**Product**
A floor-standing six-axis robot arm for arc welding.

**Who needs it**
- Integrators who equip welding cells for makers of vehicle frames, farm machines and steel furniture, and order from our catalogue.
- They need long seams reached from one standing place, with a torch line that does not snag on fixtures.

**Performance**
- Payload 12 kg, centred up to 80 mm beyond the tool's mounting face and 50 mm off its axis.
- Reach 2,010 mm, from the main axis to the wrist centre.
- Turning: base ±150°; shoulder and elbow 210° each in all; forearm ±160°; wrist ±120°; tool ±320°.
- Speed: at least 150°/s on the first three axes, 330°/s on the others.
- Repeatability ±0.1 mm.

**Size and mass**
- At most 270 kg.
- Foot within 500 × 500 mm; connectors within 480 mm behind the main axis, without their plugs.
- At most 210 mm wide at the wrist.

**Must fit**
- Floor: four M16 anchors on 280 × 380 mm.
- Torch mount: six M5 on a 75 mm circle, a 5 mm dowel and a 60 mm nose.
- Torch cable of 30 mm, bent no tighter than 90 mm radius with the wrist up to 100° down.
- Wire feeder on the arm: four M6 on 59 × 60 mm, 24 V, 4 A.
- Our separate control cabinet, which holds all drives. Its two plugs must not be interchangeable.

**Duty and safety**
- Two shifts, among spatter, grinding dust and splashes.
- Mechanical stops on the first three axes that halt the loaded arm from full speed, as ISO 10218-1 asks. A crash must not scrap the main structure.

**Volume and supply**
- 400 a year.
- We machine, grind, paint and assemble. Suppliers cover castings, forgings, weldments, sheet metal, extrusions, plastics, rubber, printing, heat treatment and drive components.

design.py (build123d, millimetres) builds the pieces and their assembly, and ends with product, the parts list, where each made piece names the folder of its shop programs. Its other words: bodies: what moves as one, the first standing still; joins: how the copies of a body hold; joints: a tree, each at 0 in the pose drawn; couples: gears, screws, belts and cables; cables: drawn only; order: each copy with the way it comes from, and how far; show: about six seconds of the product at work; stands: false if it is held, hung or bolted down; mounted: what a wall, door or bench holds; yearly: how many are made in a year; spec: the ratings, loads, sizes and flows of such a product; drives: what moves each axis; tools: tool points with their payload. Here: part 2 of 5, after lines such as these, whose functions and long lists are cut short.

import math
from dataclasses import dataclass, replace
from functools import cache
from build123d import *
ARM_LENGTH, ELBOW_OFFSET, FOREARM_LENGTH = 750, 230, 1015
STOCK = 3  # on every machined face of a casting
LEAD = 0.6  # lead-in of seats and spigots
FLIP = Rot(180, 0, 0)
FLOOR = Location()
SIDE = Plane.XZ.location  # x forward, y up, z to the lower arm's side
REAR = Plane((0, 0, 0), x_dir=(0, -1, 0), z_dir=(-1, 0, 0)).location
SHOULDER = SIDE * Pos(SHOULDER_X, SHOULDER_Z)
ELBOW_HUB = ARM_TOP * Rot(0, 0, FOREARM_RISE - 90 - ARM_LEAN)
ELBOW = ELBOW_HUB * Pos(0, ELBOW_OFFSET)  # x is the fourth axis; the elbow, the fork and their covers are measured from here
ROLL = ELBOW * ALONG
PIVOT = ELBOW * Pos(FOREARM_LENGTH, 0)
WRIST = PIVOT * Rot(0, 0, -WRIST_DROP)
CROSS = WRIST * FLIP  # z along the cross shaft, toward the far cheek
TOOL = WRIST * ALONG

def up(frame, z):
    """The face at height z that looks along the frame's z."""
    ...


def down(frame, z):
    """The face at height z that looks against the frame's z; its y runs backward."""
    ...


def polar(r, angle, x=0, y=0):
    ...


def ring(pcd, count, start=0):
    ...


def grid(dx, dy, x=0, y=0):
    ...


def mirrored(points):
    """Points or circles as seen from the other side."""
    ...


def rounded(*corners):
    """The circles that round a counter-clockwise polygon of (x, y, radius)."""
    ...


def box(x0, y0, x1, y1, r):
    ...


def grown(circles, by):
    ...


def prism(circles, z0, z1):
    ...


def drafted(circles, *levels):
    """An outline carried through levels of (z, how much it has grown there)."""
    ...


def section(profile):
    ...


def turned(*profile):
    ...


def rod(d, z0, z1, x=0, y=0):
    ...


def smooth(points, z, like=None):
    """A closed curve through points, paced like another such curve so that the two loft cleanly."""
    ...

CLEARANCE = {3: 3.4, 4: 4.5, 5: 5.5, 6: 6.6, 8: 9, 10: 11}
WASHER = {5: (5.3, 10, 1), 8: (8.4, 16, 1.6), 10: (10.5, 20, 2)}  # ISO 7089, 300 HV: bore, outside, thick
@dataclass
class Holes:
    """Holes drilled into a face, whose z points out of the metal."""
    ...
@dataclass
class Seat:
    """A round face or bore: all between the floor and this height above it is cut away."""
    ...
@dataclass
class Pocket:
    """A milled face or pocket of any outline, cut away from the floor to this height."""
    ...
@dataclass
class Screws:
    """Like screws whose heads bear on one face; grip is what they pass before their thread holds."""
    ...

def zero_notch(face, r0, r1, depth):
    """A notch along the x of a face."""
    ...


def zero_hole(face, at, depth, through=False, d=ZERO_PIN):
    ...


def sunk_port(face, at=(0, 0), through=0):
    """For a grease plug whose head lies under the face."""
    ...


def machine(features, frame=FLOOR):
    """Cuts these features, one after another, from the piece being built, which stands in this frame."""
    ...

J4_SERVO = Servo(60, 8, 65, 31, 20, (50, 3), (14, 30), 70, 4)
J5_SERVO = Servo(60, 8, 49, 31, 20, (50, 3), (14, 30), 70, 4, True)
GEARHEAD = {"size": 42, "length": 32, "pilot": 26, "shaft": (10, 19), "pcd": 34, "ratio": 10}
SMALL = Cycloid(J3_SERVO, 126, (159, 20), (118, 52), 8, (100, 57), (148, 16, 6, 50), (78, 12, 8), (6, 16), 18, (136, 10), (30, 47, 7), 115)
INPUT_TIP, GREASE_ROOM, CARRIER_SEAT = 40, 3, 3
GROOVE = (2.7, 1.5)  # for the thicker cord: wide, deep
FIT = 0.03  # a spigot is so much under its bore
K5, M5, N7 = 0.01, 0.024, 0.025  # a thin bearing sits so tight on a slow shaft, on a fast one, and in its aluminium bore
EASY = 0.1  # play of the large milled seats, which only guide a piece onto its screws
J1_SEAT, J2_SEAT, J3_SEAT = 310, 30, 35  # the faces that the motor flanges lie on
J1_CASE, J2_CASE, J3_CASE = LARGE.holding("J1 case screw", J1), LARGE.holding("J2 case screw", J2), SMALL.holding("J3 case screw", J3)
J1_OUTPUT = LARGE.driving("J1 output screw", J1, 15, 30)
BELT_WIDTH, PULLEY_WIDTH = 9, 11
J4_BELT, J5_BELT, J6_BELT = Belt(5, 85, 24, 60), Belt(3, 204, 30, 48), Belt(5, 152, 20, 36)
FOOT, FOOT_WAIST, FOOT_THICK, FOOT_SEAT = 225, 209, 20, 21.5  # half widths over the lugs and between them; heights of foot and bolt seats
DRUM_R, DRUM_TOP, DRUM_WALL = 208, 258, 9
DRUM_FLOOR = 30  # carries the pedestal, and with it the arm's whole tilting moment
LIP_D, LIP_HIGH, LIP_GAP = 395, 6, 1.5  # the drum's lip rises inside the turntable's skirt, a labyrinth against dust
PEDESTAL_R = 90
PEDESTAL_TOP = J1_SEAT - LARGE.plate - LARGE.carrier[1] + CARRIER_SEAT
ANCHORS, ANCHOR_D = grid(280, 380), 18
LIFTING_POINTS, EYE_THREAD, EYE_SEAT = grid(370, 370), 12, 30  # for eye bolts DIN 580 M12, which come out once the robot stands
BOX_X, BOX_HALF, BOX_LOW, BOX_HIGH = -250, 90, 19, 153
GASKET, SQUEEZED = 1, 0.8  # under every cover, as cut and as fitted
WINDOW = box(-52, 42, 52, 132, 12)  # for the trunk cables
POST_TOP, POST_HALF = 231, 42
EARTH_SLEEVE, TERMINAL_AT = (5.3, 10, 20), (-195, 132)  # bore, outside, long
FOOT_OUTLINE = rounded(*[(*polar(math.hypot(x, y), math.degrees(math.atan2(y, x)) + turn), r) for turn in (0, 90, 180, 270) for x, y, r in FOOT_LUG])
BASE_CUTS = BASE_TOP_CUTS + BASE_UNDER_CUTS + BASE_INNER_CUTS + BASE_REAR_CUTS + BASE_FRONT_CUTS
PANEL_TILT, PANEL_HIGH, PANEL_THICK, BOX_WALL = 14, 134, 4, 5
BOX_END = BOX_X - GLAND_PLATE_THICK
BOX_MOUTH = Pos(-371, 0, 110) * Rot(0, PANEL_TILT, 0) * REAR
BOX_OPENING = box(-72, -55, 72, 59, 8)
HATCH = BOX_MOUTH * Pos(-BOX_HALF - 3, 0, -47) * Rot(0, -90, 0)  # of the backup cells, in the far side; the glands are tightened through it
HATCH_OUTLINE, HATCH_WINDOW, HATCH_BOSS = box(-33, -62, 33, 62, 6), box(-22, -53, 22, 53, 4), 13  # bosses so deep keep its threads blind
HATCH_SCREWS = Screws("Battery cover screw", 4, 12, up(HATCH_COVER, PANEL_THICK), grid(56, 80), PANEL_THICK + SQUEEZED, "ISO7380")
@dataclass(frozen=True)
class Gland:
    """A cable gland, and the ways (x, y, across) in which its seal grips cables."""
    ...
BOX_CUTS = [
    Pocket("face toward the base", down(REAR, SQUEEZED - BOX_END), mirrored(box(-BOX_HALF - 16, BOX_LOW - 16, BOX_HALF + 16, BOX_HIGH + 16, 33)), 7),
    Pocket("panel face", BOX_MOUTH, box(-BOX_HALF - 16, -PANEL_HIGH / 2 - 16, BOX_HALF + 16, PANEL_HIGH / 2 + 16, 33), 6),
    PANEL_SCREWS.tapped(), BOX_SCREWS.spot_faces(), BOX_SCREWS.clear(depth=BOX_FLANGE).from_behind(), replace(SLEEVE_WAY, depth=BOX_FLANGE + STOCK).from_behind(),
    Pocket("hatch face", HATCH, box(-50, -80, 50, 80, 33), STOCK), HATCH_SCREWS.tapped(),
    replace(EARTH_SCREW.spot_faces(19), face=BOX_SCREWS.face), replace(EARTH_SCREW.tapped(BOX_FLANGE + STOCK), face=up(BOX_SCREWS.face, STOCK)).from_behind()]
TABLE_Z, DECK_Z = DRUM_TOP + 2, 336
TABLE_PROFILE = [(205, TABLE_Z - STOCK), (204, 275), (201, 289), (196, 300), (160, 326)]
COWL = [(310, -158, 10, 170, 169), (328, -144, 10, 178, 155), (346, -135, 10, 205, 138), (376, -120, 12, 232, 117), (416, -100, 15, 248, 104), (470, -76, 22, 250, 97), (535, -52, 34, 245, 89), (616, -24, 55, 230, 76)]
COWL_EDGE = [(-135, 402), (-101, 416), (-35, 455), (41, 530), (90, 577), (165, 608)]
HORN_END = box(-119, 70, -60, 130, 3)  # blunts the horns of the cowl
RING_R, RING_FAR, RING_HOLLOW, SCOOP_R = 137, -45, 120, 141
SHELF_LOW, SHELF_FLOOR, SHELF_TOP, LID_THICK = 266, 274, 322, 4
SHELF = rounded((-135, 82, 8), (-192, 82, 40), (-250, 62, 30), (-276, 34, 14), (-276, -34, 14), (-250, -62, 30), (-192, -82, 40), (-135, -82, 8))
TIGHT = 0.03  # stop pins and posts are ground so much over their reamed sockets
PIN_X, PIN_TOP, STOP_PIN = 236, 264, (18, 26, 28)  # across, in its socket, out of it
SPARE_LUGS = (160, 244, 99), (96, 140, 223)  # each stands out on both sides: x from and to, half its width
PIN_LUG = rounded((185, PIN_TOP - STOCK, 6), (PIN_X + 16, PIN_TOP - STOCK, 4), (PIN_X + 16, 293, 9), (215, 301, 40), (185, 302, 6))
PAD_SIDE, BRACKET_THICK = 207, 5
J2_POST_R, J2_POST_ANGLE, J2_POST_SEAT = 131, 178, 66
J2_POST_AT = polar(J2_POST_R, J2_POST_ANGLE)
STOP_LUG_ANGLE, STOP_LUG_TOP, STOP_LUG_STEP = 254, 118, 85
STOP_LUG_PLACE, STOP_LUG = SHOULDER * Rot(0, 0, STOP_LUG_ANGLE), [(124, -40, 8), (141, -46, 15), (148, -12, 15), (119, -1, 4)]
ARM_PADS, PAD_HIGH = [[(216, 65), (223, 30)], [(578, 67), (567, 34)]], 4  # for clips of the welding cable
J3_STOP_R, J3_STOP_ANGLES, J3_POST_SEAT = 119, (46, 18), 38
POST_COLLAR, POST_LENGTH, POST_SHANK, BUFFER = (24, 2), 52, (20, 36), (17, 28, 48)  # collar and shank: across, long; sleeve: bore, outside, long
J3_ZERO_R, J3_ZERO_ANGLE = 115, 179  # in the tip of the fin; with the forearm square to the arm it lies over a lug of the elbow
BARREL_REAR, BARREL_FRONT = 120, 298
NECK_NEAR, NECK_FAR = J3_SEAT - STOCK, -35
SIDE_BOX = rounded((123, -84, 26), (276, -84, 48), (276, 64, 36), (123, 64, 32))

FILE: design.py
SIDE_BOX_TOP, SIDE_COVER_TOP, SIDE_COVER_WALL = 152, 197, 3
J3_POSTS = [polar(J3_STOP_R, angle, 0, -ELBOW_OFFSET) for angle in J3_STOP_ANGLES]
POST_SOCKETS = Holes("sockets of the stop posts", up(ELBOW, J3_POST_SEAT), J3_POSTS, POST_SHANK[0], POST_SHANK[1] + 1, reamed=True)
POST_PROFILE = [(0, -POST_SHANK[1]), ((POST_SHANK[0] + TIGHT) / 2, -POST_SHANK[1], 1), ((POST_SHANK[0] + TIGHT) / 2, 0), (POST_COLLAR[0] / 2, 0, 0.3), (POST_COLLAR[0] / 2, POST_COLLAR[1], 0.3),
                (BUFFER[0] / 2, POST_COLLAR[1], 1.5), (BUFFER[0] / 2, POST_LENGTH, 1), (0, POST_LENGTH)]
ZERO_LUG, ZERO_LUG_Z = box(84, -9, J3_ZERO_R + 9, 9, 8), (-12, 30)
NECK_PAD = [(187, -166), (159, -195)]
FEEDER_RIBS, FEEDER_TOP = (136, 195), 95
LEAD_OUTLET, LEAD_OUTLET_FACE, J3_GLAND = (204, -56), -82, Gland(32, 36, 34, ((4.5, 0, 8), (-4.5, 0, 6)))  # of the J3 leads
J3_GLAND_PLACE = down(ELBOW * Pos(*LEAD_OUTLET), LEAD_OUTLET_FACE)
# hollow strain wave unit of J4, along the axis
J4_WALL, J4_SEAT, J4_STEP, J4_FACE = 230, 240, 275, BARREL_FRONT + 1
J4_CASE_D, J4_PILOT_D, J4_RING_D, J4_SPIGOT_D, J4_BORE, J4_COLLAR = 126, 96, 142, 100, 69, (95, 222)
J4_RATIO, J4_ROW, J4_NOSE = 30, (120, 283), J4_FACE + 3.5  # its row of crossed rollers: across, place; the end of its spigot
J4_NOTCH = (74.5, 82, 6)  # in barrel and tube, on top: from, to, long
J4_CASE = Screws("J4 case screw", 5, 18, down(ROLL, J4_WALL), ring(108, 12, 15), J4_SEAT - J4_WALL)
TUBE_SCREWS = Screws("Drive tube screw", 3, 12, down(ROLL, J4_COLLAR[1] - 6), ring(87, 8), 6)
PLATE_REAR, PLATE_FRONT, PLATE_D = 143, 151, 142
J4_BEARING, J4_PULLEY_BORE = (76.2, 88.9, 6.35), 76
J4_SPAN, J4_BELT_Z = J4_BELT.centres, 128
J4_LINE = ROLL * Pos(0, J4_SPAN, J4_BELT_Z) * Rot(0, 0, 90) * Rot(0, 180, 0)  # z points to the rear, x to the fourth axis
J4_MOUNT = ROLL * Pos(0, J4_SPAN, PLATE_FRONT) * Rot(0, 0, -90) * FLIP
SLIDE, MOTOR_PLATE_THICK = 2, 4  # each motor's plate slides so far either way: in to slip its belt on, out to tension it
slot = lambda x, y: [(x + s * SLIDE, y, CLEARANCE[4] / 2) for s in (1, -1)]
slide_room = lambda outline: [(x + math.copysign(SLIDE, x), y, r + 1) for x, y, r in outline]
J4_PLATE = box(-30, -46, 30, 46, 5)
J4_MOTOR = Screws("J4 motor screw", 4, 12, down(J4_MOUNT, -J4_SERVO.flange), ring(J4_SERVO.pcd, 4, 45), J4_SERVO.flange)
J4_PLATE_SCREWS = Screws("J4 plate screw", 4, 12, up(J4_MOUNT, MOTOR_PLATE_THICK), grid(30, 79), MOTOR_PLATE_THICK)  # a key reaches them beside the belt
J4_PLATE_CUTOUTS = [[(0, 0, J4_SERVO.pilot[0] / 2 + 0.15)], *[slot(*p) for p in J4_PLATE_SCREWS.points]]
BEARING_PLATE_SCREWS = Screws("Bearing plate screw", 4, 16, down(ROLL, PLATE_REAR), [polar(65, a) for a in (-18, 55, 125, 198)], PLATE_FRONT - PLATE_REAR)
# The wrist leads pass the bearing plate inside the belt's loop, so that the belt comes off over them, and a clamp holds them clear of belt and pulley
WRIST_LEAD_D, LEAD_Y, LEAD_PITCH = 6, 59, 8
LEAD_WAY = [(6, 0, 8), (-6, 0, 8)]  # in the bearing plate and in the fork: a plug passes it beside the other lead
LEAD_CLAMP_PLACE, LEAD_CLAMP, GUARD_ARM_THICK = down(ROLL, PLATE_REAR) * Pos(0, -LEAD_Y), (48, 12, 22), 5
LEAD_CLAMP_SCREWS = Screws("Lead clamp screw", 4, 35, up(LEAD_CLAMP_PLACE, LEAD_CLAMP[2] + GUARD_ARM_THICK), [(-19.5, 0), (19.5, 0)], LEAD_CLAMP[2] + GUARD_ARM_THICK)
BEARING_PLATE_PROFILE = [(J4_BEARING[1] / 2 - 2, PLATE_REAR), ((PLATE_D - FIT) / 2, PLATE_REAR, 0.5), ((PLATE_D - FIT) / 2, PLATE_FRONT, LEAD), (J4_BEARING[1] / 2 - 2, PLATE_FRONT, 0.3)]
BEARING_PLATE_CUTS = [
    Seat("bearing seat", down(ROLL, PLATE_REAR + J4_BEARING[2]), J4_BEARING[1] - N7, J4_BEARING[2], core=J4_BEARING[1] - 4, fit=True), BEARING_PLATE_SCREWS.clear(),
    Pocket("way of the wrist leads", up(LEAD_CLAMP_PLACE, PLATE_REAR - PLATE_FRONT - 0.5), LEAD_WAY, PLATE_FRONT - PLATE_REAR + 0.5), LEAD_CLAMP_SCREWS.tapped(PLATE_FRONT - PLATE_REAR)]
J4_JOURNAL, DRIVE_TUBE_END, J4_RECESS_D = (J4_BEARING[0] + M5) / 2, J4_BELT_Z - PULLEY_WIDTH / 2, 76
DRIVE_TUBE_PROFILE = [(J4_BORE / 2, DRIVE_TUBE_END, 0.5), ((J4_PULLEY_BORE - FIT) / 2, DRIVE_TUBE_END, LEAD), ((J4_PULLEY_BORE - FIT) / 2, PLATE_REAR - 1), (J4_JOURNAL, PLATE_REAR), (J4_JOURNAL, PLATE_REAR + J4_BEARING[2]),
                      (39.75, PLATE_REAR + J4_BEARING[2]), (39.75, J4_COLLAR[1] - 6), (J4_COLLAR[0] / 2, J4_COLLAR[1] - 6, 0.5), (J4_COLLAR[0] / 2, J4_COLLAR[1], 0.5), ((J4_RECESS_D - FIT) / 2, J4_COLLAR[1]),
                      ((J4_RECESS_D - FIT) / 2, J4_COLLAR[1] + 2, LEAD), (J4_BORE / 2, J4_COLLAR[1] + 2, 0.5)]
# Two tubes stand with the elbow, so that nothing turns against the wrist leads in the fourth axis's bore. The torch tube carries the welding cable. The guard tube lies on it,
# with the leads in a covered channel on top that flares at both ends, and its arm is screwed down with the lead clamp
TORCH_TUBE_D, TORCH_TUBE_BORE, TORCH_TUBE_LENGTH = 52, 50, 580
GUARD_BORE, GUARD_D, GUARD_COLLAR, GUARD_WALL = TORCH_TUBE_D + 0.5, 56, 67.4, 1.1
GUARD_END, GUARD_NOSE, GUARD_CHANNEL, GUARD_FLARE = PLATE_REAR - LEAD_CLAMP_SCREWS.grip, 325, 14, 3 * WRIST_LEAD_D
GUARD_SIDE = [(GUARD_D / 2, GUARD_END - 5, 1), (GUARD_D / 2, GUARD_END, 1), (GUARD_CHANNEL / 2, GUARD_END, GUARD_FLARE), (GUARD_CHANNEL / 2, GUARD_NOSE, GUARD_FLARE), (GUARD_D / 2, GUARD_NOSE, 1), (GUARD_D / 2, GUARD_NOSE + 5, 1)]
GUARD_CHANNEL_OUTLINE = rounded(*GUARD_SIDE, *[(-y, z, r) for y, z, r in reversed(GUARD_SIDE)])
GUARD_ARM = rounded((-24, 10, 2), (24, 10, 2), (24, LEAD_Y + 5, 4.5), (10, LEAD_Y + 5, 2), (10, LEAD_Y - 14, 6), (-10, LEAD_Y - 14, 6), (-10, LEAD_Y + 5, 2), (-24, LEAD_Y + 5, 4.5))
REAR_PLATE_THICK, REAR_COVER_R, REAR_COVER_END, REAR_SCREW_SEAT = 3, 89, 84, 98
REAR_PLATE_Z = BARREL_REAR - SQUEEZED - REAR_PLATE_THICK
REAR_COVER_RIM = REAR_PLATE_Z - SQUEEZED
REAR_PLATE = [(0, 0, 87), (-70, -68, -9), (-53, -143, 8), (53, -143, 8), (70, -68, -9)]
REAR_OPENING = [(0, 0, 72), (-52, -58, -4), (-43, -141, 5), (43, -141, 5), (52, -58, -4)]
FEEDER_SOCKETS = [(x, -139) for x in (-38, -3, 32)]
REAR_SCREWS = Screws("Rear cover screw", 4, 30, down(ROLL, REAR_SCREW_SEAT), ring(160, 8, -90)[1:], BARREL_REAR - REAR_SCREW_SEAT)
LOBE_SCREWS = Screws("Socket plate screw", 4, 12, down(ROLL, REAR_PLATE_Z), [(-54, -138), (54, -138)], BARREL_REAR - REAR_PLATE_Z, "ISO7380")
SLEEVE_D, SLEEVE_LENGTH, SLEEVE_FLANGE, GLUE_GAP = 58, 12, (76, 4), 0.1  # the rear end of the torch tube is glued into it
SLEEVE_SCREWS = Screws("Sleeve screw", 3, 10, down(ROLL, REAR_COVER_END - SLEEVE_FLANGE[1]), ring(67, 4), SLEEVE_FLANGE[1], "ISO10642")
REAR_COVER_PROFILE = [(SLEEVE_D / 2 + 0.1, REAR_COVER_END, LEAD), (76, REAR_COVER_END), (84, REAR_COVER_END + 3), (REAR_COVER_R, REAR_COVER_END + 12), (REAR_COVER_R, REAR_COVER_RIM, 0.5), (73, REAR_COVER_RIM, 0.5), (73, REAR_COVER_END + 6, 4), (SLEEVE_D / 2 + 0.1, REAR_COVER_END + 6)]
REAR_COVER_CUTS = [REAR_SCREWS.clear(sunk=REAR_SCREW_SEAT - REAR_COVER_END, depth=REAR_COVER_RIM - REAR_COVER_END), SLEEVE_SCREWS.tapped(6)]
REAR_GASKET_HOLES = [REAR_SCREWS.clear(), LOBE_SCREWS.clear()]
REAR_PLATE_HOLES = [*REAR_GASKET_HOLES, Holes("feeder sockets", down(ROLL, REAR_PLATE_Z), FEEDER_SOCKETS, 12, REAR_PLATE_THICK, thread=REAR_PLATE_THICK, pitch=1, through=True)]
REAR_PLATE_CUTOUTS = [[(0, 0, 70)]]
SLEEVE_PROFILE = [(TORCH_TUBE_BORE / 2, REAR_COVER_END - SLEEVE_FLANGE[1], 1.5), (SLEEVE_FLANGE[0] / 2, REAR_COVER_END - SLEEVE_FLANGE[1], 0.5), (SLEEVE_FLANGE[0] / 2, REAR_COVER_END), (SLEEVE_D / 2, REAR_COVER_END),
                  (SLEEVE_D / 2, REAR_COVER_END + SLEEVE_LENGTH, LEAD), ((TORCH_TUBE_D + GLUE_GAP) / 2, REAR_COVER_END + SLEEVE_LENGTH, 1), ((TORCH_TUBE_D + GLUE_GAP) / 2, REAR_COVER_END), (TORCH_TUBE_BORE / 2, REAR_COVER_END)]
SLEEVE_CUTS = [SLEEVE_SCREWS.clear()]
SIDE_RIM = SIDE_BOX_TOP - SQUEEZED
SIDE_OPENING = rounded((146, -64, 8), (183, -64, 6), (183, -77, 4), (218, -77, 10), (266, -22, 10), (266, 14, 10), (232, 57, 10), (178, 57, 10), (146, 34, 8))  # in its gasket
COVER_SCREWS = Screws("Side cover screw", 4, 14, up(ELBOW, SIDE_BOX_TOP + 5), [(160, 53), (258, 42), (243, -63), (175, -73)], 5 + SQUEEZED)
JUNCTION = (160, -25, 224, 35, 137, 182)  # plug block in the side box: x, y from and to, z from and to
JUNCTION_PLUG = (14, 12)  # square, long
WRIST_PLUGS, J3_PLUGS, J4_PLUG = [(188, 149), (208, 149)], [(208, 170), (188, 170)], 168  # x and z on its lower face; z on its front
JUNCTION_SCREWS = Screws("Plug block screw", 4, 12, up(ELBOW, JUNCTION[4] + 4), [(188, 45), (212, 45)], 4)
HARNESS_ENTRY, HARNESS_Z = Pos(*SIDE_BOX[0][:2]) * Rot(0, 0, -45), 166  # the harness enters under a hood on the cover's corner, from the third axis; y points inward
COVER_HOOD, HOOD_RISE, HOOD_INSET = box(-22, -40, 22, 18, 5), 1.5, 1
NOTCH_WIDE, NOTCH_END, NOTCH_CORNER, BOOT_FACE = 28, 4, 5, -21
NOTCH_DRAFT = 3  # the mould's halves shut on each other along the notch's flanks, which so lean by over 3 degrees
GATE_LAND = (205, min(y - r for _, y, r in SIDE_BOX), 7, 2)  # upright, in the wall that looks down at the neck: the gate is cut off flush with it. x, y, wide, high
TOP = ELBOW * Rot(-90, 0, 0)
ELBOW_CUTS = [
    Seat("face of the J3 motor flange", up(ELBOW_HUB, J3_SEAT), 172, STOCK, core=125),
    Seat("bore of the J3 motor flange", up(ELBOW_HUB, J3_SEAT - 21), SMALL.boss[0] + EASY, 21, core=SMALL.boss[0] - 2 * STOCK, fit=True), J3_CASE.tapped(),
    *[Pocket("boss of a stop post", up(ELBOW, J3_POST_SEAT), [(*p, 18)], STOCK) for p in J3_POSTS], POST_SOCKETS,
    zero_hole(up(ELBOW_HUB, ZERO_LUG_Z[1]), polar(J3_ZERO_R, J3_ZERO_ANGLE + 90), ZERO_LUG_Z[1] - ZERO_LUG_Z[0], True),
    Holes("threads in the pad", up(ELBOW, NECK_NEAR + PAD_HIGH), NECK_PAD, 6, 10, thread=8, above=1),
    Pocket("rim of the side box", up(ELBOW, SIDE_RIM), box(104, -96, 288, 76, 33), STOCK + 1), COVER_SCREWS.tapped(),
    Holes("way to the J4 pulley's set screw", up(ELBOW, SIDE_RIM), [(J4_BELT_Z, 0)], 6, 6, through=True),
    Pocket("seat of the plug block", up(ELBOW, JUNCTION[4]), box(176, 26, 224, 55, 5.5), STOCK), JUNCTION_SCREWS.tapped(),
    Holes("outlet of the J3 leads", J3_GLAND_PLACE, [(0, 0)], 25, 50, through=True, sink=(44, 0), above=STOCK), Holes("thread of their gland", J3_GLAND_PLACE, [(0, 0)], J3_GLAND.thread, 15, thread=12, pitch=1.5),
    Pocket("rear face", down(ROLL, BARREL_REAR), [(0, 0, 91), (-52, -146, 20), (52, -146, 20)], 7),
    Seat("seat of the bearing plate", down(ROLL, PLATE_FRONT), PLATE_D, PLATE_FRONT - BARREL_REAR, core=110, fit=True),
    Pocket("seat of the J4 motor plate", J4_MOUNT, slide_room(J4_PLATE), STOCK), J4_PLATE_SCREWS.tapped(),
    BEARING_PLATE_SCREWS.tapped(), REAR_SCREWS.tapped(), LOBE_SCREWS.tapped(), J4_CASE.spot_faces(),
    Seat("front face", up(ROLL, BARREL_FRONT), 162, STOCK, core=130), zero_notch(up(ROLL, BARREL_FRONT), *J4_NOTCH),
    Seat("room for the output ring", up(ROLL, J4_STEP - 1), J4_RING_D + 2, BARREL_FRONT - J4_STEP + 1, core=110),
    Seat("seat of the J4 unit", up(ROLL, J4_SEAT), J4_CASE_D + 2, J4_STEP - 1 - J4_SEAT, core=80),
    Seat("bore for its pilot", up(ROLL, J4_WALL - STOCK - 1), J4_PILOT_D, J4_SEAT - J4_WALL + STOCK + 1, core=J4_PILOT_D - 2 * STOCK, fit=True), J4_CASE.clear().from_behind(),
    Pocket("feeder ribs", up(TOP, FEEDER_TOP), box(FEEDER_RIBS[0] - 14, -52, FEEDER_RIBS[1] + 14, 52, 10.5), 6),
    Holes("threads for the wire feeder", up(TOP, FEEDER_TOP), [(x, y) for x in FEEDER_RIBS for y in (-30, 30)], 6, 13, thread=11)]

# ---------------------------------------------------------------- forearm tube
TUBE_END = 653
TUBE = rounded((30, J4_FACE - STOCK, 1), (77, J4_FACE - STOCK, 1), (76.5, 319, 2), (73.5, 323, 3), (55.5, 426, 850), (54.5, 530, 350), (61, 612, 130), (73.5, 643, 25), (73.5, TUBE_END + STOCK, 1), (30, TUBE_END + STOCK, 1))
TUBE_ROOM = [(45, J4_FACE - 8), (45, 312), (49, 335), (49, 600), (46, 640), (46, TUBE_END + 8)]
FLUTE_FROM, FLUTE_TO, FLUTE_FLOOR, FLUTE_WIDE = 321, 456, 56, 34
FLUTE = [(FLUTE_WIDE / 2 - 4.5, FLUTE_FROM + 4.5, 4.5), (0, FLUTE_TO - 4.5, 4.5), (4.5 - FLUTE_WIDE / 2, FLUTE_FROM + 4.5, 4.5)]
ROOT_SCREWS = Screws("Forearm screw", 5, 30, up(ROLL, FLUTE_FROM), [polar(63, 60 * k + s) for k in range(6) for s in (-5, 5)], FLUTE_FROM - J4_FACE)
FORK_SCREWS = Screws("Fork screw", 6, 25, down(ROLL, TUBE_END - 15), ring(130, 4, 45), 15)
SCOOP = [(0, 598, 3.2), (4.8, TUBE_END - 18.2, 3.2), (-4.8, TUBE_END - 18.2, 3.2)]
FORK_SPIGOT, PIN = (100, 4), (5, 12)  # each spigot of forearm and wrist has one diamond pin beside it, which sets the angle
TUBE_SEAM = (143, 1.8)  # a shadow groove toward the fork: across its floor, wide
ROOT_DOWEL, FORK_DOWEL = polar(63, 90), (0, 62)
flank = lambda angle, r: ROLL * Rot(0, 0, angle) * Plane.YZ.offset(r).location
TUBE_ROOT_CUTS = [
    Seat("root face", down(ROLL, J4_FACE), 160, STOCK, core=86), zero_notch(down(ROLL, J4_FACE), *J4_NOTCH),
    Seat("seat of the J4 spigot", down(ROLL, J4_FACE + 4), J4_SPIGOT_D, 4, core=86, fit=True),
    ROOT_SCREWS.clear().from_behind(), Holes("dowel hole", down(ROLL, J4_FACE), mirrored([ROOT_DOWEL]), PIN[0], 8, reamed=True)]
TUBE_FRONT_CUTS = [
    Seat("front face", up(ROLL, TUBE_END), 153, STOCK, core=88), Seat("seam", up(ROLL, TUBE_END - TUBE_SEAM[1]), 186, TUBE_SEAM[1], spigot=TUBE_SEAM[0]),
    Seat("seat of the fork's spigot", up(ROLL, TUBE_END - 5), FORK_SPIGOT[0], 5, core=88, fit=True),
    FORK_SCREWS.clear().from_behind(), Holes("dowel hole", up(ROLL, TUBE_END), [FORK_DOWEL], PIN[0], 6.5, reamed=True)]
TUBE_SIDE_CUTS = [
    *[Pocket("flute", flank(60 * k, FLUTE_FLOOR), FLUTE, 21) for k in range(6)],
    *[Pocket("scoop for a screw head", flank(45 + 90 * k, 59.5), SCOOP, 14) for k in range(4)]]
TUBE_CUTS = TUBE_ROOT_CUTS + TUBE_FRONT_CUTS + TUBE_SIDE_CUTS

# ---------------------------------------------------------------- fork and fifth axis
ARCH = [(683, 26, 25), (767, -428, -431), (FOREARM_LENGTH, 0, 63), (994, 104, -40), (745, -720, 819), (686, 69, 28)]
FORK_HALF, FORK_GAP, FORK_WALL, TRAY_FLOOR, ROOT_R = 82, 59, 5, 66, 73
# The gap between the cheeks runs back to the J5 motor, and the channel's roof ends there in a round lip, so that the torch cable can swing up before it turns down into the wrist
FORK_CROTCH, CROTCH_R, CROTCH_LIP, MOTOR_ROOM_END = 815, 32, 12, 863
FORK_SLOT = [(FORK_CROTCH + CROTCH_R, 0, CROTCH_R), *[(x, s * (FORK_GAP - 36), 36) for x, s in ((906, -1), (1094, -1), (1094, 1), (906, 1))]]
CHANNEL_D, CHANNEL_WALL, CHANNEL_DIP = 50, 4.5, (3.5, 735)  # it dips under the J5 motor: how deep, from where on
ROOT_SLOPE = [(646, -75, 8), (750, -54, -60), (810, 30, 22), (650, 74, 12)]
ROOT_MOUTH, ROOT_MOUTH_D = box(675, -80, 760, -1, 6), 116  # under the arch the channel opens into a wide mouth: its side view, across
COVER_THICK, BELT_ROOM, BELT_Z = 8, 4, 79.5
COVER_TOP = FORK_HALF + COVER_THICK
ARCH_POINTS = [(668, 55), (728, 89), (826, 86), (899, 75), (971, 58), (945, -25), (859, 1), (769, 10), (703, 9)]
CAP_D, CAP_HIGH, PORT_D, CAP_POINTS, CAP_POINT = 115, 3, 70, [polar(53.5, 33), polar(53.5, -64)], polar(53.5, 165)
CHEEK_FACE = FORK_HALF - SQUEEZED
ARCH_OPENING = rounded((675, 32, 8), (703, 15, 10), (770, 15.5, 40), (858, 6, 40), (948, -20, 40), (995, -44, 30), (1036, -42, 20), (1060, -5, 20), (1053, 26, 20), (1018, 50, 30), (971, 52.5, 40),
                       (899, 69.5, 40), (826, 80.5, 40), (728, 83.5, 40), (675, 83.5, 16))  # in the gasket under each cover
J5_ZERO_R, J5_ZERO_PIN = 65.5, 4  # in a lug on the fork's head, and in the wrist when it is straight


def belt_line(belt, rise, side):
    """The middle of the motor's pulley, rise above the fourth axis, with x toward the wrist centre and z outward."""
    return PIVOT * Rot(0, 0, -math.degrees(math.asin(rise / belt.centres))) * Pos(-belt.centres, 0) * (FLIP if side < 0 else FLOOR) * Pos(0, 0, BELT_Z)


J5_RISE, J6_RISE = 59, 62  # both motors lie 3 clear of the cored walls, wherever they are slid
J5_AT = (FOREARM_LENGTH - math.sqrt(J5_BELT.centres ** 2 - J5_RISE ** 2), J5_RISE)
J6_AT = (FOREARM_LENGTH - math.sqrt(J6_BELT.centres ** 2 - J6_RISE ** 2), J6_RISE)
J5_LINE, J6_LINE = belt_line(J5_BELT, J5_RISE, 1), belt_line(J6_BELT, J6_RISE, -1)
J5_MOUNT, J6_MOUNT = up(ELBOW * Pos(*J5_AT), TRAY_FLOOR), down(ELBOW * Pos(*J6_AT), -TRAY_FLOOR)
J5_SPACER = (4.3, 8, 12)  # they set the J5 motor back, so that its shaft ends under the cover: bore, outside, long
J5_MOTOR_PLACE, J6_MOTOR_PLACE = up(J5_MOUNT, -J5_SPACER[2]), up(J6_MOUNT, -GEARHEAD["length"]) * Rot(0, 0, -90)
J5_PLATE = rounded((-47, -18, 5), (-31, -30, 5), (31, -30, 5), (47, -22, 5), (47, 12, 5), (31, 30, 5), (-31, 30, 5), (-47, 16, 5))
J6_PLATE = box(-36.5, -20, 38, 20, 6)
motor_window = lambda size: slide_room(box(-size / 2, -size / 2, size / 2, size / 2, 4.5))
J5_WINDOW, J6_WINDOW, WINDOW_FLOOR = motor_window(J5_SERVO.size), motor_window(GEARHEAD["size"]), FORK_GAP - 3  # milled through the cheeks
J5_PLUG_WINDOW, J6_PLUG_WINDOW = box(756, 30, 806, 84, 8), box(680, 26, 732, 82, 6)  # a finger reaches each plug
J5_MOTOR = Screws("J5 motor screw", 4, 25, down(J5_MOTOR_PLACE, -J5_SERVO.flange), ring(J5_SERVO.pcd, 4, 45), J5_SERVO.flange + J5_SPACER[2])
J6_MOTOR = Screws("J6 motor screw", 3, 10, up(J6_MOUNT, MOTOR_PLATE_THICK), ring(GEARHEAD["pcd"], 4, 45), MOTOR_PLATE_THICK)
J5_PLATE_SCREWS = Screws("J5 plate screw", 4, 10, up(J5_MOUNT, MOTOR_PLATE_THICK), [(-38.5, -13), (38.5, -13), (38.5, 0), (-38.5, 7)], MOTOR_PLATE_THICK)  # a key reaches them beside the belt
J6_PLATE_SCREWS = Screws("J6 plate screw", 4, 10, up(J6_MOUNT, MOTOR_PLATE_THICK), [(-28.5, -11), (29.5, -4), (29.5, 11), (-28.5, 11)], MOTOR_PLATE_THICK)
J5_PLATE_CUTOUTS = [[(0, 0, J5_SERVO.shaft[0])], *[slot(*p) for p in J5_PLATE_SCREWS.points]]
J6_PLATE_CUTOUTS = [[(0, 0, GEARHEAD["pilot"] / 2 + 0.15)], *[slot(*p) for p in J6_PLATE_SCREWS.points]]
# flat strain wave unit of J5, along its axis
J5_RATIO, J5_FLANGE, J5_BODY, J5_SEAT, J5_OUTPUT_D, J5_FACE, J5_SHAFT = 50, (96, 5), (78, 52), 68, 62, 49, 12
J5_CASE = Screws("J5 case screw", 4, 12, up(PIVOT, J5_SEAT + J5_FLANGE[1]), ring(87, 8, 30), J5_FLANGE[1])
WRIST_SLOT = (-24, 28)  # between the wrist's ears, along the fifth axis
J5_CIRCLE = 50  # five screws in its rear half, where the wrist is open, and a diamond pin in its front half
J5_OUTPUT = Screws("J5 output screw", 5, 30, down(WRIST, WRIST_SLOT[1] - WASHER[5][2]), ring(J5_CIRCLE, 10)[3:8], J5_FACE - WRIST_SLOT[1] + WASHER[5][2])
J5_DOWEL = polar(J5_CIRCLE / 2, 36)
FAR_BEARING, FAR_BEARING_Z = (60, 78, 10), 61


@dataclass
class Cheek:
    """One side of the fork, seen from outside, with its cover and round cap."""
    name: str
    side: int
    motor: tuple

    def __post_init__(self):
        self.seen = mirrored if self.side < 0 else list
        self.frame = ELBOW * FLIP if self.side < 0 else ELBOW
        hub = self.frame * Pos(FOREARM_LENGTH, 0)
        self.cap = up(hub, COVER_TOP)
        self.screws = Screws(self.name + " cover screw", 3, 12, up(self.frame, COVER_TOP - 3.2), self.seen(ARCH_POINTS), COVER_THICK - 3.2 + SQUEEZED)
        self.rim_screws = Screws(self.name + " rim screw", 3, 20, up(self.cap, CAP_HIGH), self.seen(CAP_POINTS), CAP_HIGH + COVER_THICK + SQUEEZED, "ISO10642")
        self.cap_screw = Screws(self.name + " cap screw", 3, 6, up(self.cap, CAP_HIGH), self.seen([CAP_POINT]), CAP_HIGH, "ISO10642")
        self.outline = self.seen(grown(ARCH, -1))
        inside = self.frame * Pos(0, 0, FORK_HALF + BELT_ROOM) * FLIP
        self.fork_cuts = [Pocket("cover face", up(self.frame, CHEEK_FACE), self.seen(box(636, -84, FOREARM_LENGTH + 84, 120, 33)), STOCK + 1), self.screws.tapped(), self.rim_screws.tapped()]
        self.cover_cuts = [Pocket("room for the belt", inside, mirrored(self.seen([(*self.motor, 21), (FOREARM_LENGTH, 0, 32.5)])), BELT_ROOM),
                           Seat("port under the cap", up(hub, FORK_HALF), PORT_D, COVER_THICK), Seat("step for the cap's O-ring", up(self.cap, -GROOVE[1]), PORT_D + 2 * GROOVE[0], GROOVE[1], core=PORT_D),
                           self.screws.clear(sunk=3.2, depth=COVER_THICK), self.rim_screws.clear(start=CAP_HIGH, depth=COVER_THICK), self.cap_screw.tapped(COVER_THICK - BELT_ROOM)]
        self.cap_holes = [self.rim_screws.clear(depth=CAP_HIGH), self.cap_screw.clear()]


NEAR, FAR = Cheek("Near", 1, J5_AT), Cheek("Far", -1, J6_AT)
CAP_PROFILE = [(0, -2), (PORT_D / 2 - 0.1, -2, 0.4), (PORT_D / 2 - 0.1, 0), (CAP_D / 2, 0), (CAP_D / 2, CAP_HIGH, 0.4), (0, CAP_HIGH)]
# The J6 pulleys are clamped to plain shafts by cone locking sets, whose screws stand in recesses of the far cover and cap
LOCK_LONG, LOCK_HEADS, LOCK_ROOM = 13, 2.5, 1.5
MOTOR_LOCK, SHAFT_LOCK = (20, 70.5), (22, 74.5)  # outside; where it begins
FAR_COVER_CUTS = [*FAR.cover_cuts, Pocket("room for the locking set", down(J6_MOUNT, MOTOR_LOCK[1] + LOCK_LONG + LOCK_HEADS + LOCK_ROOM - TRAY_FLOOR), slide_room(box(-11, -11, 11, 11, 10)), LOCK_ROOM)]
FAR_CAP_CUTS = [*FAR.cap_holes, Seat("room for the locking set", down(FAR.cap, 1), 34, 3)]

ARCH_GASKET_PLACES = [up(ELBOW, CHEEK_FACE), up(ELBOW, -CHEEK_FACE - GASKET)]
ARCH_GASKET_HOLES = [NEAR.screws.clear(), NEAR.rim_screws.clear(start=CAP_HIGH)]
WRIST_LEAD_R, LEAD_BUSH = 39.5, 12  # their slot in the root, and the length of the bush that grips them there
LEAD_BUSH_PLACE = down(ROLL, TUBE_END - FORK_SPIGOT[1]) * Pos(WRIST_LEAD_R, 0) * Rot(0, 0, 90)
TORCH_TUBE_END = REAR_COVER_END + TORCH_TUBE_LENGTH
FORK_BUSH, BUSH_PLAY, BUSH_TIGHT = (57, TUBE_END - FORK_SPIGOT[1], TORCH_TUBE_END + 4), 0.4, 0.08  # the fork turns on it round the torch tube's end: across, from, to
FORK_BUSH_PROFILE = [((TORCH_TUBE_D + BUSH_PLAY) / 2, FORK_BUSH[1], 1.5), ((FORK_BUSH[0] + BUSH_TIGHT) / 2, FORK_BUSH[1], 0.3), ((FORK_BUSH[0] + BUSH_TIGHT) / 2, FORK_BUSH[2], LEAD), (TORCH_TUBE_BORE / 2, FORK_BUSH[2], 0.5),
                     (TORCH_TUBE_BORE / 2, TORCH_TUBE_END + 1.5), ((TORCH_TUBE_D + BUSH_PLAY) / 2, TORCH_TUBE_END + 1.5)]
FORK_ROOT_CUTS = [
    Seat("end of the spigot", down(ROLL, TUBE_END - FORK_SPIGOT[1]), 156, STOCK, core=40),
    Seat("root face", down(ROLL, TUBE_END), 156, FORK_SPIGOT[1], spigot=FORK_SPIGOT[0] - EASY),
    FORK_SCREWS.tapped(), Holes("dowel hole", down(ROLL, TUBE_END), mirrored([FORK_DOWEL]), PIN[0], 6.5, reamed=True),
    Pocket("way of the wrist leads", up(LEAD_BUSH_PLACE, -24), LEAD_WAY, 24),
    Seat("seat of the fork's bush", down(ROLL, FORK_BUSH[2]), FORK_BUSH[0], FORK_BUSH[2] - FORK_BUSH[1], core=CHANNEL_D - 2 * STOCK, fit=True),
    Seat("mouth of the channel", down(ROLL, FORK_BUSH[2] + 3), CHANNEL_D + 1, 3, core=CHANNEL_D - 2 * STOCK)]
FORK_CHEEK_CUTS = [
    *NEAR.fork_cuts, *FAR.fork_cuts, zero_hole(up(PIVOT, CHEEK_FACE), (J5_ZERO_R, 0), CHEEK_FACE - FORK_GAP, True, J5_ZERO_PIN),
    Pocket("seat of the J5 motor plate", J5_MOUNT, slide_room(J5_PLATE), FORK_HALF - TRAY_FLOOR), J5_PLATE_SCREWS.tapped(TRAY_FLOOR - FORK_GAP),
    Pocket("seat of the J6 motor plate", J6_MOUNT, slide_room(J6_PLATE), FORK_HALF - TRAY_FLOOR), J6_PLATE_SCREWS.tapped(TRAY_FLOOR - FORK_GAP),
    *[Pocket(f"window of the {axis} motor", up(mount, WINDOW_FLOOR - TRAY_FLOOR), window, FORK_HALF - WINDOW_FLOOR) for axis, mount, window in (("J5", J5_MOUNT, J5_WINDOW), ("J6", J6_MOUNT, J6_WINDOW))],
    Pocket("window of the J6 plug", up(ELBOW, WINDOW_FLOOR), J6_PLUG_WINDOW, TRAY_FLOOR + STOCK - WINDOW_FLOOR), Pocket("boss beside the J6 belt", up(J6_LINE, -7), box(140, 8, 176, 26, 5.5), 9),
    Seat("seat of the J5 unit", up(PIVOT, J5_SEAT), J5_FLANGE[0] + 1, FORK_HALF - J5_SEAT, core=68),
    Seat("bore for its body", up(PIVOT, FORK_GAP - 1), J5_BODY[0], J5_SEAT - FORK_GAP + 1, core=68, fit=True), J5_CASE.tapped(J5_SEAT - FORK_GAP),
    Seat("face round the far bearing", down(PIVOT, -FAR_BEARING_Z - FAR_BEARING[2] - 1), 94, STOCK + 1, core=68),
    Seat("seat of the far bearing", down(PIVOT, -FAR_BEARING_Z), FAR_BEARING[1] - N7, FAR_BEARING[2] + 1, core=68, fit=True)]
FORK_CUTS = FORK_ROOT_CUTS + FORK_CHEEK_CUTS

# ---------------------------------------------------------------- wrist and sixth axis
# The wrist hangs by two ears and is open behind. The torch cable enters it by a standing bell, and bends no tighter than three diameters of 30 up to 120 degrees of J5.
# Its way is then up to 90 longer than with the wrist straight, so it is fitted with that slack, which bows out between the cheeks
WRIST_D, EAR_R, WRIST_HALF, WRIST_BACK, WRIST_FRONT = 115, 45, 57, 1, 73
NOSE_END, FLANGE_FROM, FLANGE_FACE, TIP, FLANGE_D, NOSE_D, TOOL_BORE = 85, 86, 97, 106, 90, 60, 44
J6_BEARING, J6_BEARING_Z, J6_SEAL = (60, 90, 13), 62, (70, 85, 7)
INNER_SEAL, GREASE_FLOOR, NECK_BORE, NECK_END = (45, 52, 4), 7, 42, 21  # the flange's neck runs in this seal, which sits in the bell and shuts the grease room toward the bore
BELL_SEAT, BELL_D, BELL_END = 54, 56, 26
BELL_PROFILE = [(25.8, WRIST_BACK), ((BELL_SEAT - FIT) / 2, WRIST_BACK, 0.3), ((BELL_SEAT - FIT) / 2, GREASE_FLOOR), (BELL_D / 2, GREASE_FLOOR), (BELL_D / 2, BELL_END, 0.3), (INNER_SEAL[1] / 2, BELL_END, LEAD),
                (INNER_SEAL[1] / 2, BELL_END - INNER_SEAL[2]), (23, BELL_END - INNER_SEAL[2]), (23, 17), (23.6, 10), (24.8, 3.5)]
NOSE_RING_SEAL, TRUNNION_SEAL = 91, 39  # bores of the O-rings under the faces of nose ring and trunnion
NOSE_STEP, TRUNNION_STEP = (94.2, 0.95), (42.2, 1.15)  # their steps in the wrist body: across, deep
BEVEL_MODULE, PINION_TEETH, CROWN_TEETH, BEVEL_FACE = 1.25, 18, 60, 8
CROWN_WEB, CROWN_SEAT, CROWN_BACK = 30, 37, 41  # the crown gear reaches back over the bell
CLAMP_GAP = 0.2  # stays open under the nose ring and the crown gear, so that their screws clamp the rings of the J6 bearing
J6_SHOULDER = J6_BEARING_Z + J6_BEARING[2]
TRUNNION_D, TRUNNION_FROM, TRUNNION_END, CROSS_BEARING = 38, 45, 73.5, (12, 24, 6)
PINION_BORE, PINION_PIN, PINION_PIN_Z = 10, (3, 16), 41.5
NOSE_SCREWS = Screws("Nose ring screw", 4, 16, up(TOOL, NOSE_END - 4.5), ring(102, 8, 22.5), NOSE_END - 4.5 - WRIST_FRONT)
CROWN_SCREWS = Screws("Crown gear screw", 3, 14, down(TOOL, CROWN_WEB), ring(53, 8, 22.5), CROWN_SEAT + CLAMP_GAP - CROWN_WEB)
TRUNNION_SCREWS = Screws("Trunnion screw", 4, 20, up(CROSS, TRUNNION_END - 4.5), [polar(24.5, a) for a in (-126, -54, 54, 126)], TRUNNION_END - 4.5 - WRIST_HALF)
PINION_FLOOR = 28.5
flank_of_wrist = lambda angle: TOOL * Rot(0, 0, angle) * Plane.YZ.offset(WRIST_D / 2).location
WRIST_PORTS = [sunk_port(flank_of_wrist(angle), (0, 46), 18.5) for angle in (0, 180)]  # grease in and out
WRIST_CUTS = [
    Seat("front face", up(TOOL, WRIST_FRONT), 122, STOCK, core=72),
    Seat("room for the crown gear", up(TOOL, GREASE_FLOOR), 80, WRIST_FRONT - GREASE_FLOOR, core=72), Seat("floor of that room", up(TOOL, GREASE_FLOOR), 78, STOCK, core=BELL_SEAT - 2 * STOCK),
    Seat("step for the nose ring's O-ring", up(TOOL, WRIST_FRONT - NOSE_STEP[1]), *NOSE_STEP, core=80),
    Seat("seat of the J6 bearing", up(TOOL, J6_BEARING_Z), J6_BEARING[1], WRIST_FRONT - NOSE_STEP[1] - J6_BEARING_Z, core=80, fit=True), NOSE_SCREWS.tapped(),
    Seat("seat of the cable bell", up(TOOL, WRIST_BACK - 1), BELL_SEAT, GREASE_FLOOR - WRIST_BACK + 1, core=BELL_SEAT - 2 * STOCK, fit=True),
    Pocket("slot between the ears", down(TOOL, WRIST_BACK), mirrored(box(-60, WRIST_SLOT[0], 60, WRIST_SLOT[1], 10.5)), EAR_R + WRIST_BACK),
    Seat("near face", up(WRIST, WRIST_HALF), 2 * EAR_R + 8, STOCK + 1),
    Seat("room for the J5 unit", up(WRIST, J5_BODY[1] - 1), J5_BODY[0] + 2, WRIST_HALF - J5_BODY[1] + 1),
    Seat("seat of the J5 output", up(WRIST, J5_FACE), J5_OUTPUT_D, J5_BODY[1] - 1 - J5_FACE, fit=True), J5_OUTPUT.under_washers().from_behind(),
    Holes("dowel hole", up(WRIST, J5_FACE), [J5_DOWEL], PIN[0], PIN[1] / 2 + 0.5, reamed=True), zero_hole(up(WRIST, WRIST_D / 2), (J5_ZERO_R, 0), 6, d=J5_ZERO_PIN),
    Seat("far face", up(CROSS, WRIST_HALF), 2 * EAR_R + 8, STOCK + 1),
    Seat("step for the trunnion's O-ring", up(CROSS, WRIST_HALF - TRUNNION_STEP[1]), *TRUNNION_STEP),
    Seat("seat of the trunnion", up(CROSS, PINION_FLOOR), TRUNNION_D, WRIST_HALF - TRUNNION_STEP[1] - PINION_FLOOR, fit=True), TRUNNION_SCREWS.tapped(),
    Holes("ways to the J5 output screws", up(CROSS, WRIST_HALF), J5_OUTPUT.points, CLEARANCE[5], WRIST_HALF + WRIST_SLOT[0] + STOCK, through=True), *WRIST_PORTS]
J6_ZERO = TOOL * Rot(0, 0, 180)
NOSE_CUTS, TRUNNION_CUTS = [NOSE_SCREWS.clear(sunk=4.5), zero_notch(up(J6_ZERO, NOSE_END), 44.5, 60, 1.5)], [TRUNNION_SCREWS.clear(sunk=4.5)]
FLANGE_PROFILE = [(NECK_BORE / 2, NECK_END, 0.5), (INNER_SEAL[0] / 2, NECK_END, LEAD), (INNER_SEAL[0] / 2, CROWN_SEAT + CLAMP_GAP), (J6_BEARING[0] / 2 - FIT / 2, CROWN_SEAT + CLAMP_GAP, LEAD),
                  (J6_BEARING[0] / 2 - FIT / 2, J6_BEARING_Z - 1), (J6_BEARING[0] / 2, J6_BEARING_Z), (J6_BEARING[0] / 2, J6_SHOULDER), (J6_SEAL[0] / 2, J6_SHOULDER, 1), (J6_SEAL[0] / 2, FLANGE_FROM),
                  (FLANGE_D / 2, FLANGE_FROM, 0.5), (FLANGE_D / 2, FLANGE_FACE, 1), (NOSE_D / 2, FLANGE_FACE), (NOSE_D / 2, TIP, 1), (TOOL_BORE / 2, TIP, 1), (TOOL_BORE / 2, 46), (NECK_BORE / 2, 40)]
FLANGE_CUTS = [CROWN_SCREWS.tapped(), Holes("tool threads", up(TOOL, FLANGE_FACE), ring(75, 6, 30), 5, 9, thread=7.5),  # torch mount: 6 x M5 on 75
               Holes("tool dowel hole", up(TOOL, FLANGE_FACE), [(37.5, 0)], 5, 7, reamed=True), zero_notch(up(J6_ZERO, FLANGE_FACE), 42.5, 48, FLANGE_FACE - FLANGE_FROM + 0.3)]
NOSE_PROFILE = [(39, J6_SHOULDER), (J6_BEARING[1] / 2, J6_SHOULDER), (J6_BEARING[1] / 2, WRIST_FRONT + CLAMP_GAP), (WRIST_D / 2, WRIST_FRONT + CLAMP_GAP, 0.5), (WRIST_D / 2, NOSE_END, 1), (J6_SEAL[1] / 2, NOSE_END, LEAD), (J6_SEAL[1] / 2, NOSE_END - 7.5), (39, NOSE_END - 7.5)]
SPACER_PROFILE = [(J6_BEARING[0] / 2 + 0.05, CROWN_BACK, 0.5), (34, CROWN_BACK, 0.5), (34, J6_BEARING_Z, 0.5), (J6_BEARING[0] / 2 + 0.05, J6_BEARING_Z, 0.5)]  # picked by length to set the backlash
CROSS_SEAT, CROSS_JOURNAL = (CROSS_BEARING[1] - 0.01) / 2, (CROSS_BEARING[0] + 0.006) / 2  # ground to K6 and k5
TRUNNION_PROFILE = [(CROSS_SEAT, TRUNNION_FROM, 0.4), (TRUNNION_D / 2 - FIT / 2, TRUNNION_FROM, LEAD), (TRUNNION_D / 2 - FIT / 2, WRIST_HALF), (FAR_BEARING[0] / 2 + K5 / 2, WRIST_HALF, LEAD), (FAR_BEARING[0] / 2 + K5 / 2, FAR_BEARING_Z + FAR_BEARING[2]),
                    (32.5, FAR_BEARING_Z + FAR_BEARING[2]), (32.5, TRUNNION_END, 0.4), (CROSS_SEAT, TRUNNION_END, 0.4), (CROSS_SEAT, TRUNNION_END - CROSS_BEARING[2]), (10, TRUNNION_END - CROSS_BEARING[2]),
                    (10, TRUNNION_FROM + CROSS_BEARING[2]), (CROSS_SEAT, TRUNNION_FROM + CROSS_BEARING[2])]
SHAFT_END, CROSS_SHAFT_END = BELT_Z + PULLEY_WIDTH / 2, SHAFT_LOCK[1] + LOCK_LONG
CROSS_SHAFT_PROFILE = [(0, 32), (PINION_BORE / 2 - 0.01, 32, 0.5), (PINION_BORE / 2 - 0.01, TRUNNION_FROM), (CROSS_JOURNAL, TRUNNION_FROM, 0.3), (CROSS_JOURNAL, CROSS_SHAFT_END, 0.5), (0, CROSS_SHAFT_END)]
J5_INPUT = PIVOT * Rot(0, 0, 160)  # its set screw looks along the belt tray
# The pulleys of J4 and J5, whose reducers follow the belts, sit on keys, and a set screw on the key holds each along its shaft. Square-ended keys DIN 6885 B: wide, high above the shaft
SHAFT_KEY, TUBE_KEY, KEY_LENGTH = (4, 1.5), (4, 2.2), 10
J4_INPUT = up(ROLL, J4_BELT_Z) * Rot(0, 0, 90)
TUBE_KEY_SEAT = J4_INPUT * Plane.YZ.offset(J4_PULLEY_BORE / 2 + TUBE_KEY[1] - TUBE_KEY[0]).location * Rot(0, 0, -90)
CROSS_SHAFT_CUTS = [Holes("pin hole", CROSS * Plane.YZ.offset(PINION_BORE / 2).location, [(0, PINION_PIN_Z)], PINION_PIN[0], PINION_BORE, through=True)]
DRIVE_TUBE_CUTS = [TUBE_SCREWS.clear().from_behind(), Pocket("keyway", TUBE_KEY_SEAT, box(-KEY_LENGTH / 2 - 1.6, -TUBE_KEY[0] / 2, KEY_LENGTH, TUBE_KEY[0] / 2, 1.6), TUBE_KEY[0] - 1)]


# ---------------------------------------------------------------- castings: the skin, the rooms that cores leave, then the machining
def within(frame, place):
    return frame.inverse() * place


@cache
def base_skin():
    with BuildPart() as skin:
        add(drafted(FOOT_OUTLINE, (-STOCK, 0), (FOOT_THICK - 2, -0.7), (FOOT_THICK, -2.5)))
        add(turned((0, 10), (DRUM_R + 0.2, 10), (DRUM_R - 4.5, DRUM_TOP + LIP_HIGH + STOCK), (0, DRUM_TOP + LIP_HIGH + STOCK)))
        add(drafted(box(BOX_X - 5.5, -BOX_HALF - 2, -150, BOX_HALF + 2, 6), (-STOCK, 0), (BOX_HIGH, -3)))
        add(drafted(box(BOX_X - 4.5, -POST_HALF - 1, -190, POST_HALF + 1, 5), (BOX_HIGH - 5, 0), (POST_TOP, -1.8)))
        add([drafted([(x, y, 17)], (FOOT_THICK - 1, 0.3), (FOOT_THICK + 4, 0)) for x, y in ANCHORS])
        add([drafted([(*p, EYE_SEAT / 2)], (FOOT_THICK - 1, 0.3), (FOOT_THICK + 4, 0)) for p in LIFTING_POINTS])
        add(drafted([(*TERMINAL_AT, 11)], (FOOT_THICK - 1, 0.3), (FOOT_THICK + 4, 0)))
        add(drafted(box(196, -14, 213, 14, 3), (-STOCK, 0), (46, -1.2)))  # pad of the drain
    return skin.part


@cache
def base_rooms():
    """The ring in which the energy chain rolls, open to the box, and the hollow of the pedestal."""
    top, wall = PEDESTAL_TOP + STOCK, DRUM_R - DRUM_WALL
    with BuildPart() as loop:
        revolve(section([(PEDESTAL_R + 5, DRUM_FLOOR, 6), (wall, DRUM_FLOOR, 6), (wall - 4.5, DRUM_TOP + 14), (0, DRUM_TOP + 14), (0, top), (PEDESTAL_R, top, 2)]), Axis.Z)
        add(REAR * prism(WINDOW, 180, -BOX_X + 12))
        add(REAR * prism(box(-BOX_HALF + 10, DRUM_FLOOR + 8, BOX_HALF - 10, BOX_HIGH - 10, 10), 160, -BOX_X - 18))
    ceiling = PEDESTAL_TOP - CARRIER_SEAT - J1_OUTPUT.grip - 2
    return loop.part, turned((0, -8), (PEDESTAL_R - 4, -8), (PEDESTAL_R - 9, ceiling, 4), (0, ceiling))


def make_base():
    with BuildPart() as base:
        add(base_skin())
        add(base_rooms(), mode=Mode.SUBTRACT)
        machine(BASE_CUTS)
    return base.part


def box_side(stock):
    """The box seen from the side, with so much more at both ends."""
    low, high = [(BOX_MOUTH * Pos(0, s * PANEL_HIGH / 2, stock)).position for s in (-1, 1)]
    return [(BOX_END + stock, BOX_LOW), (BOX_END + stock, BOX_HIGH), (-273, BOX_HIGH), (high.X, high.Z), (low.X, low.Z), (-308, BOX_LOW + 1)]


@cache
def box_skin():
    side = rounded(*[(x, z, r) for (x, z), r in zip(box_side(4.5), (2.5, 2.5, 20, 2.5, 2.5, 20))])
    with BuildPart() as skin:
        add(SIDE * drafted(side, (-BOX_HALF, -1), (0, 0.8), (BOX_HALF, -1)))
        add(HATCH * drafted(HATCH_OUTLINE, (-4, 1.3), (STOCK, 1)))
    return skin.part


@cache
def box_room():
    side = rounded(*[(x, z, r) for (x, z), r in zip(box_side(-7), (10, 10, 20, 10, 10, 20))])
    with BuildPart() as room:
        add(SIDE * prism(grown(side, -BOX_WALL), BOX_WALL - BOX_HALF, BOX_HALF - BOX_WALL))
        add(REAR * prism(WINDOW, -BOX_END - 10, -BOX_END + 20))
        add(BOX_MOUTH * prism(BOX_OPENING, -20, 10))
        add([HATCH * rod(9, -HATCH_BOSS, 0, *p) for p in HATCH_SCREWS.points], mode=Mode.SUBTRACT)
        add(HATCH * prism(HATCH_WINDOW, -HATCH_BOSS, 8))
    return room.part


def make_connector_box():
    with BuildPart() as case:
        add(box_skin())
        add(box_room(), mode=Mode.SUBTRACT)
        machine(BOX_CUTS)
    return case.part


def egg_loft(rows, rear_full, front_full):
    """A loft through level sections of (z, rear, widest place, front, half width)."""
    def point(row, angle):
        z, rear, middle, front, half = row
        c, s = polar(1, angle)
        r = (abs(c) ** (n := front_full if c > 0 else rear_full) + abs(s) ** n) ** (-1 / n)
        return middle + r * c * (front - middle if c > 0 else middle - rear), r * s * half
    return Solid.make_loft([smooth([point(row, a) for a in range(0, 360, 15)], row[0], ring(200, 24)) for row in rows])


@cache
def turntable_skin():
    def edge(z, drop):
        curve = Edge.make_spline([(x, y - drop, z) for x, y in COWL_EDGE])
        corners = [curve @ 1, Vector(270, COWL_EDGE[-1][1] - drop, z), Vector(270, 700, z), Vector(COWL_EDGE[0][0], 700, z), curve @ 0]
        return Wire([curve, *[Edge.make_line(a, b) for a, b in zip(corners, corners[1:])]])
    with BuildPart() as cowl:
        add(egg_loft(COWL, 2.2, 2))
        add(SIDE * Solid.make_loft([edge(-130, 4), edge(0, -2), edge(130, 4)], ruled=True), mode=Mode.SUBTRACT)
        for scoop in ([(0, 0, SCOOP_R)], HORN_END):
            add([SHOULDER * drafted(scoop, (near, 0), (far, 6)) for near, far in ((J2_SEAT - 8, 200), (RING_FAR + 6, -200))], mode=Mode.SUBTRACT)
    with BuildPart() as skin:
        revolve(section([(0, TABLE_Z - STOCK), *TABLE_PROFILE, (0, TABLE_PROFILE[-1][1])]), Axis.Z)
        add(cowl.part)
        add(SHOULDER * turned((0, RING_FAR), (RING_R - 1.2, RING_FAR, 4), (RING_R, 0), (RING_R - 0.8, J2_SEAT - STOCK, 3), (111.8, J2_SEAT - STOCK), (111, J2_SEAT + STOCK), (0, J2_SEAT + STOCK)))
        add(prism(SHELF, SHELF_LOW, SHELF_TOP + STOCK - 0.5))
        add(SIDE * drafted(PIN_LUG, (-24, -3), (-18, -0.6), (0, 0), (18, -0.6), (24, -3)))
        add([SIDE * drafted(box(x0, PIN_TOP + 2, x1, 302, 6), (-half, -1), (0, 2), (half, -1)) for x0, x1, half in SPARE_LUGS])
        add([SIDE * drafted(pad, (150, 1.5), (PAD_SIDE + 2, 0)) for pad in (box(-81, 264, -29, 294, 5), box(28, 263, 48, 297, 8))])
        add(SHOULDER * drafted([(*J2_POST_AT, 17.5), (*polar(J2_POST_R + 11, J2_POST_ANGLE), 16), (*polar(J2_POST_R + 6, J2_POST_ANGLE + 14), 9)], (4, 1.3), (J2_POST_SEAT + STOCK, 0)))
        add(STOP_LUG_PLACE * drafted(STOP_LUG, (10, 2.2), (STOP_LUG_TOP + STOCK, 0)))
        add(SHOULDER * drafted(box(-17, RING_R - 10, 17, RING_R + 4, 3), (-10, -0.5), (0, 0), (25.5, -0.6)))  # pad of the lifting thread
        add(SHOULDER * turned((0, RING_FAR - 1), (RING_HOLLOW + 2, RING_FAR - 1), (RING_HOLLOW, 0, 5), (0, 0)), mode=Mode.SUBTRACT)
    return skin.part
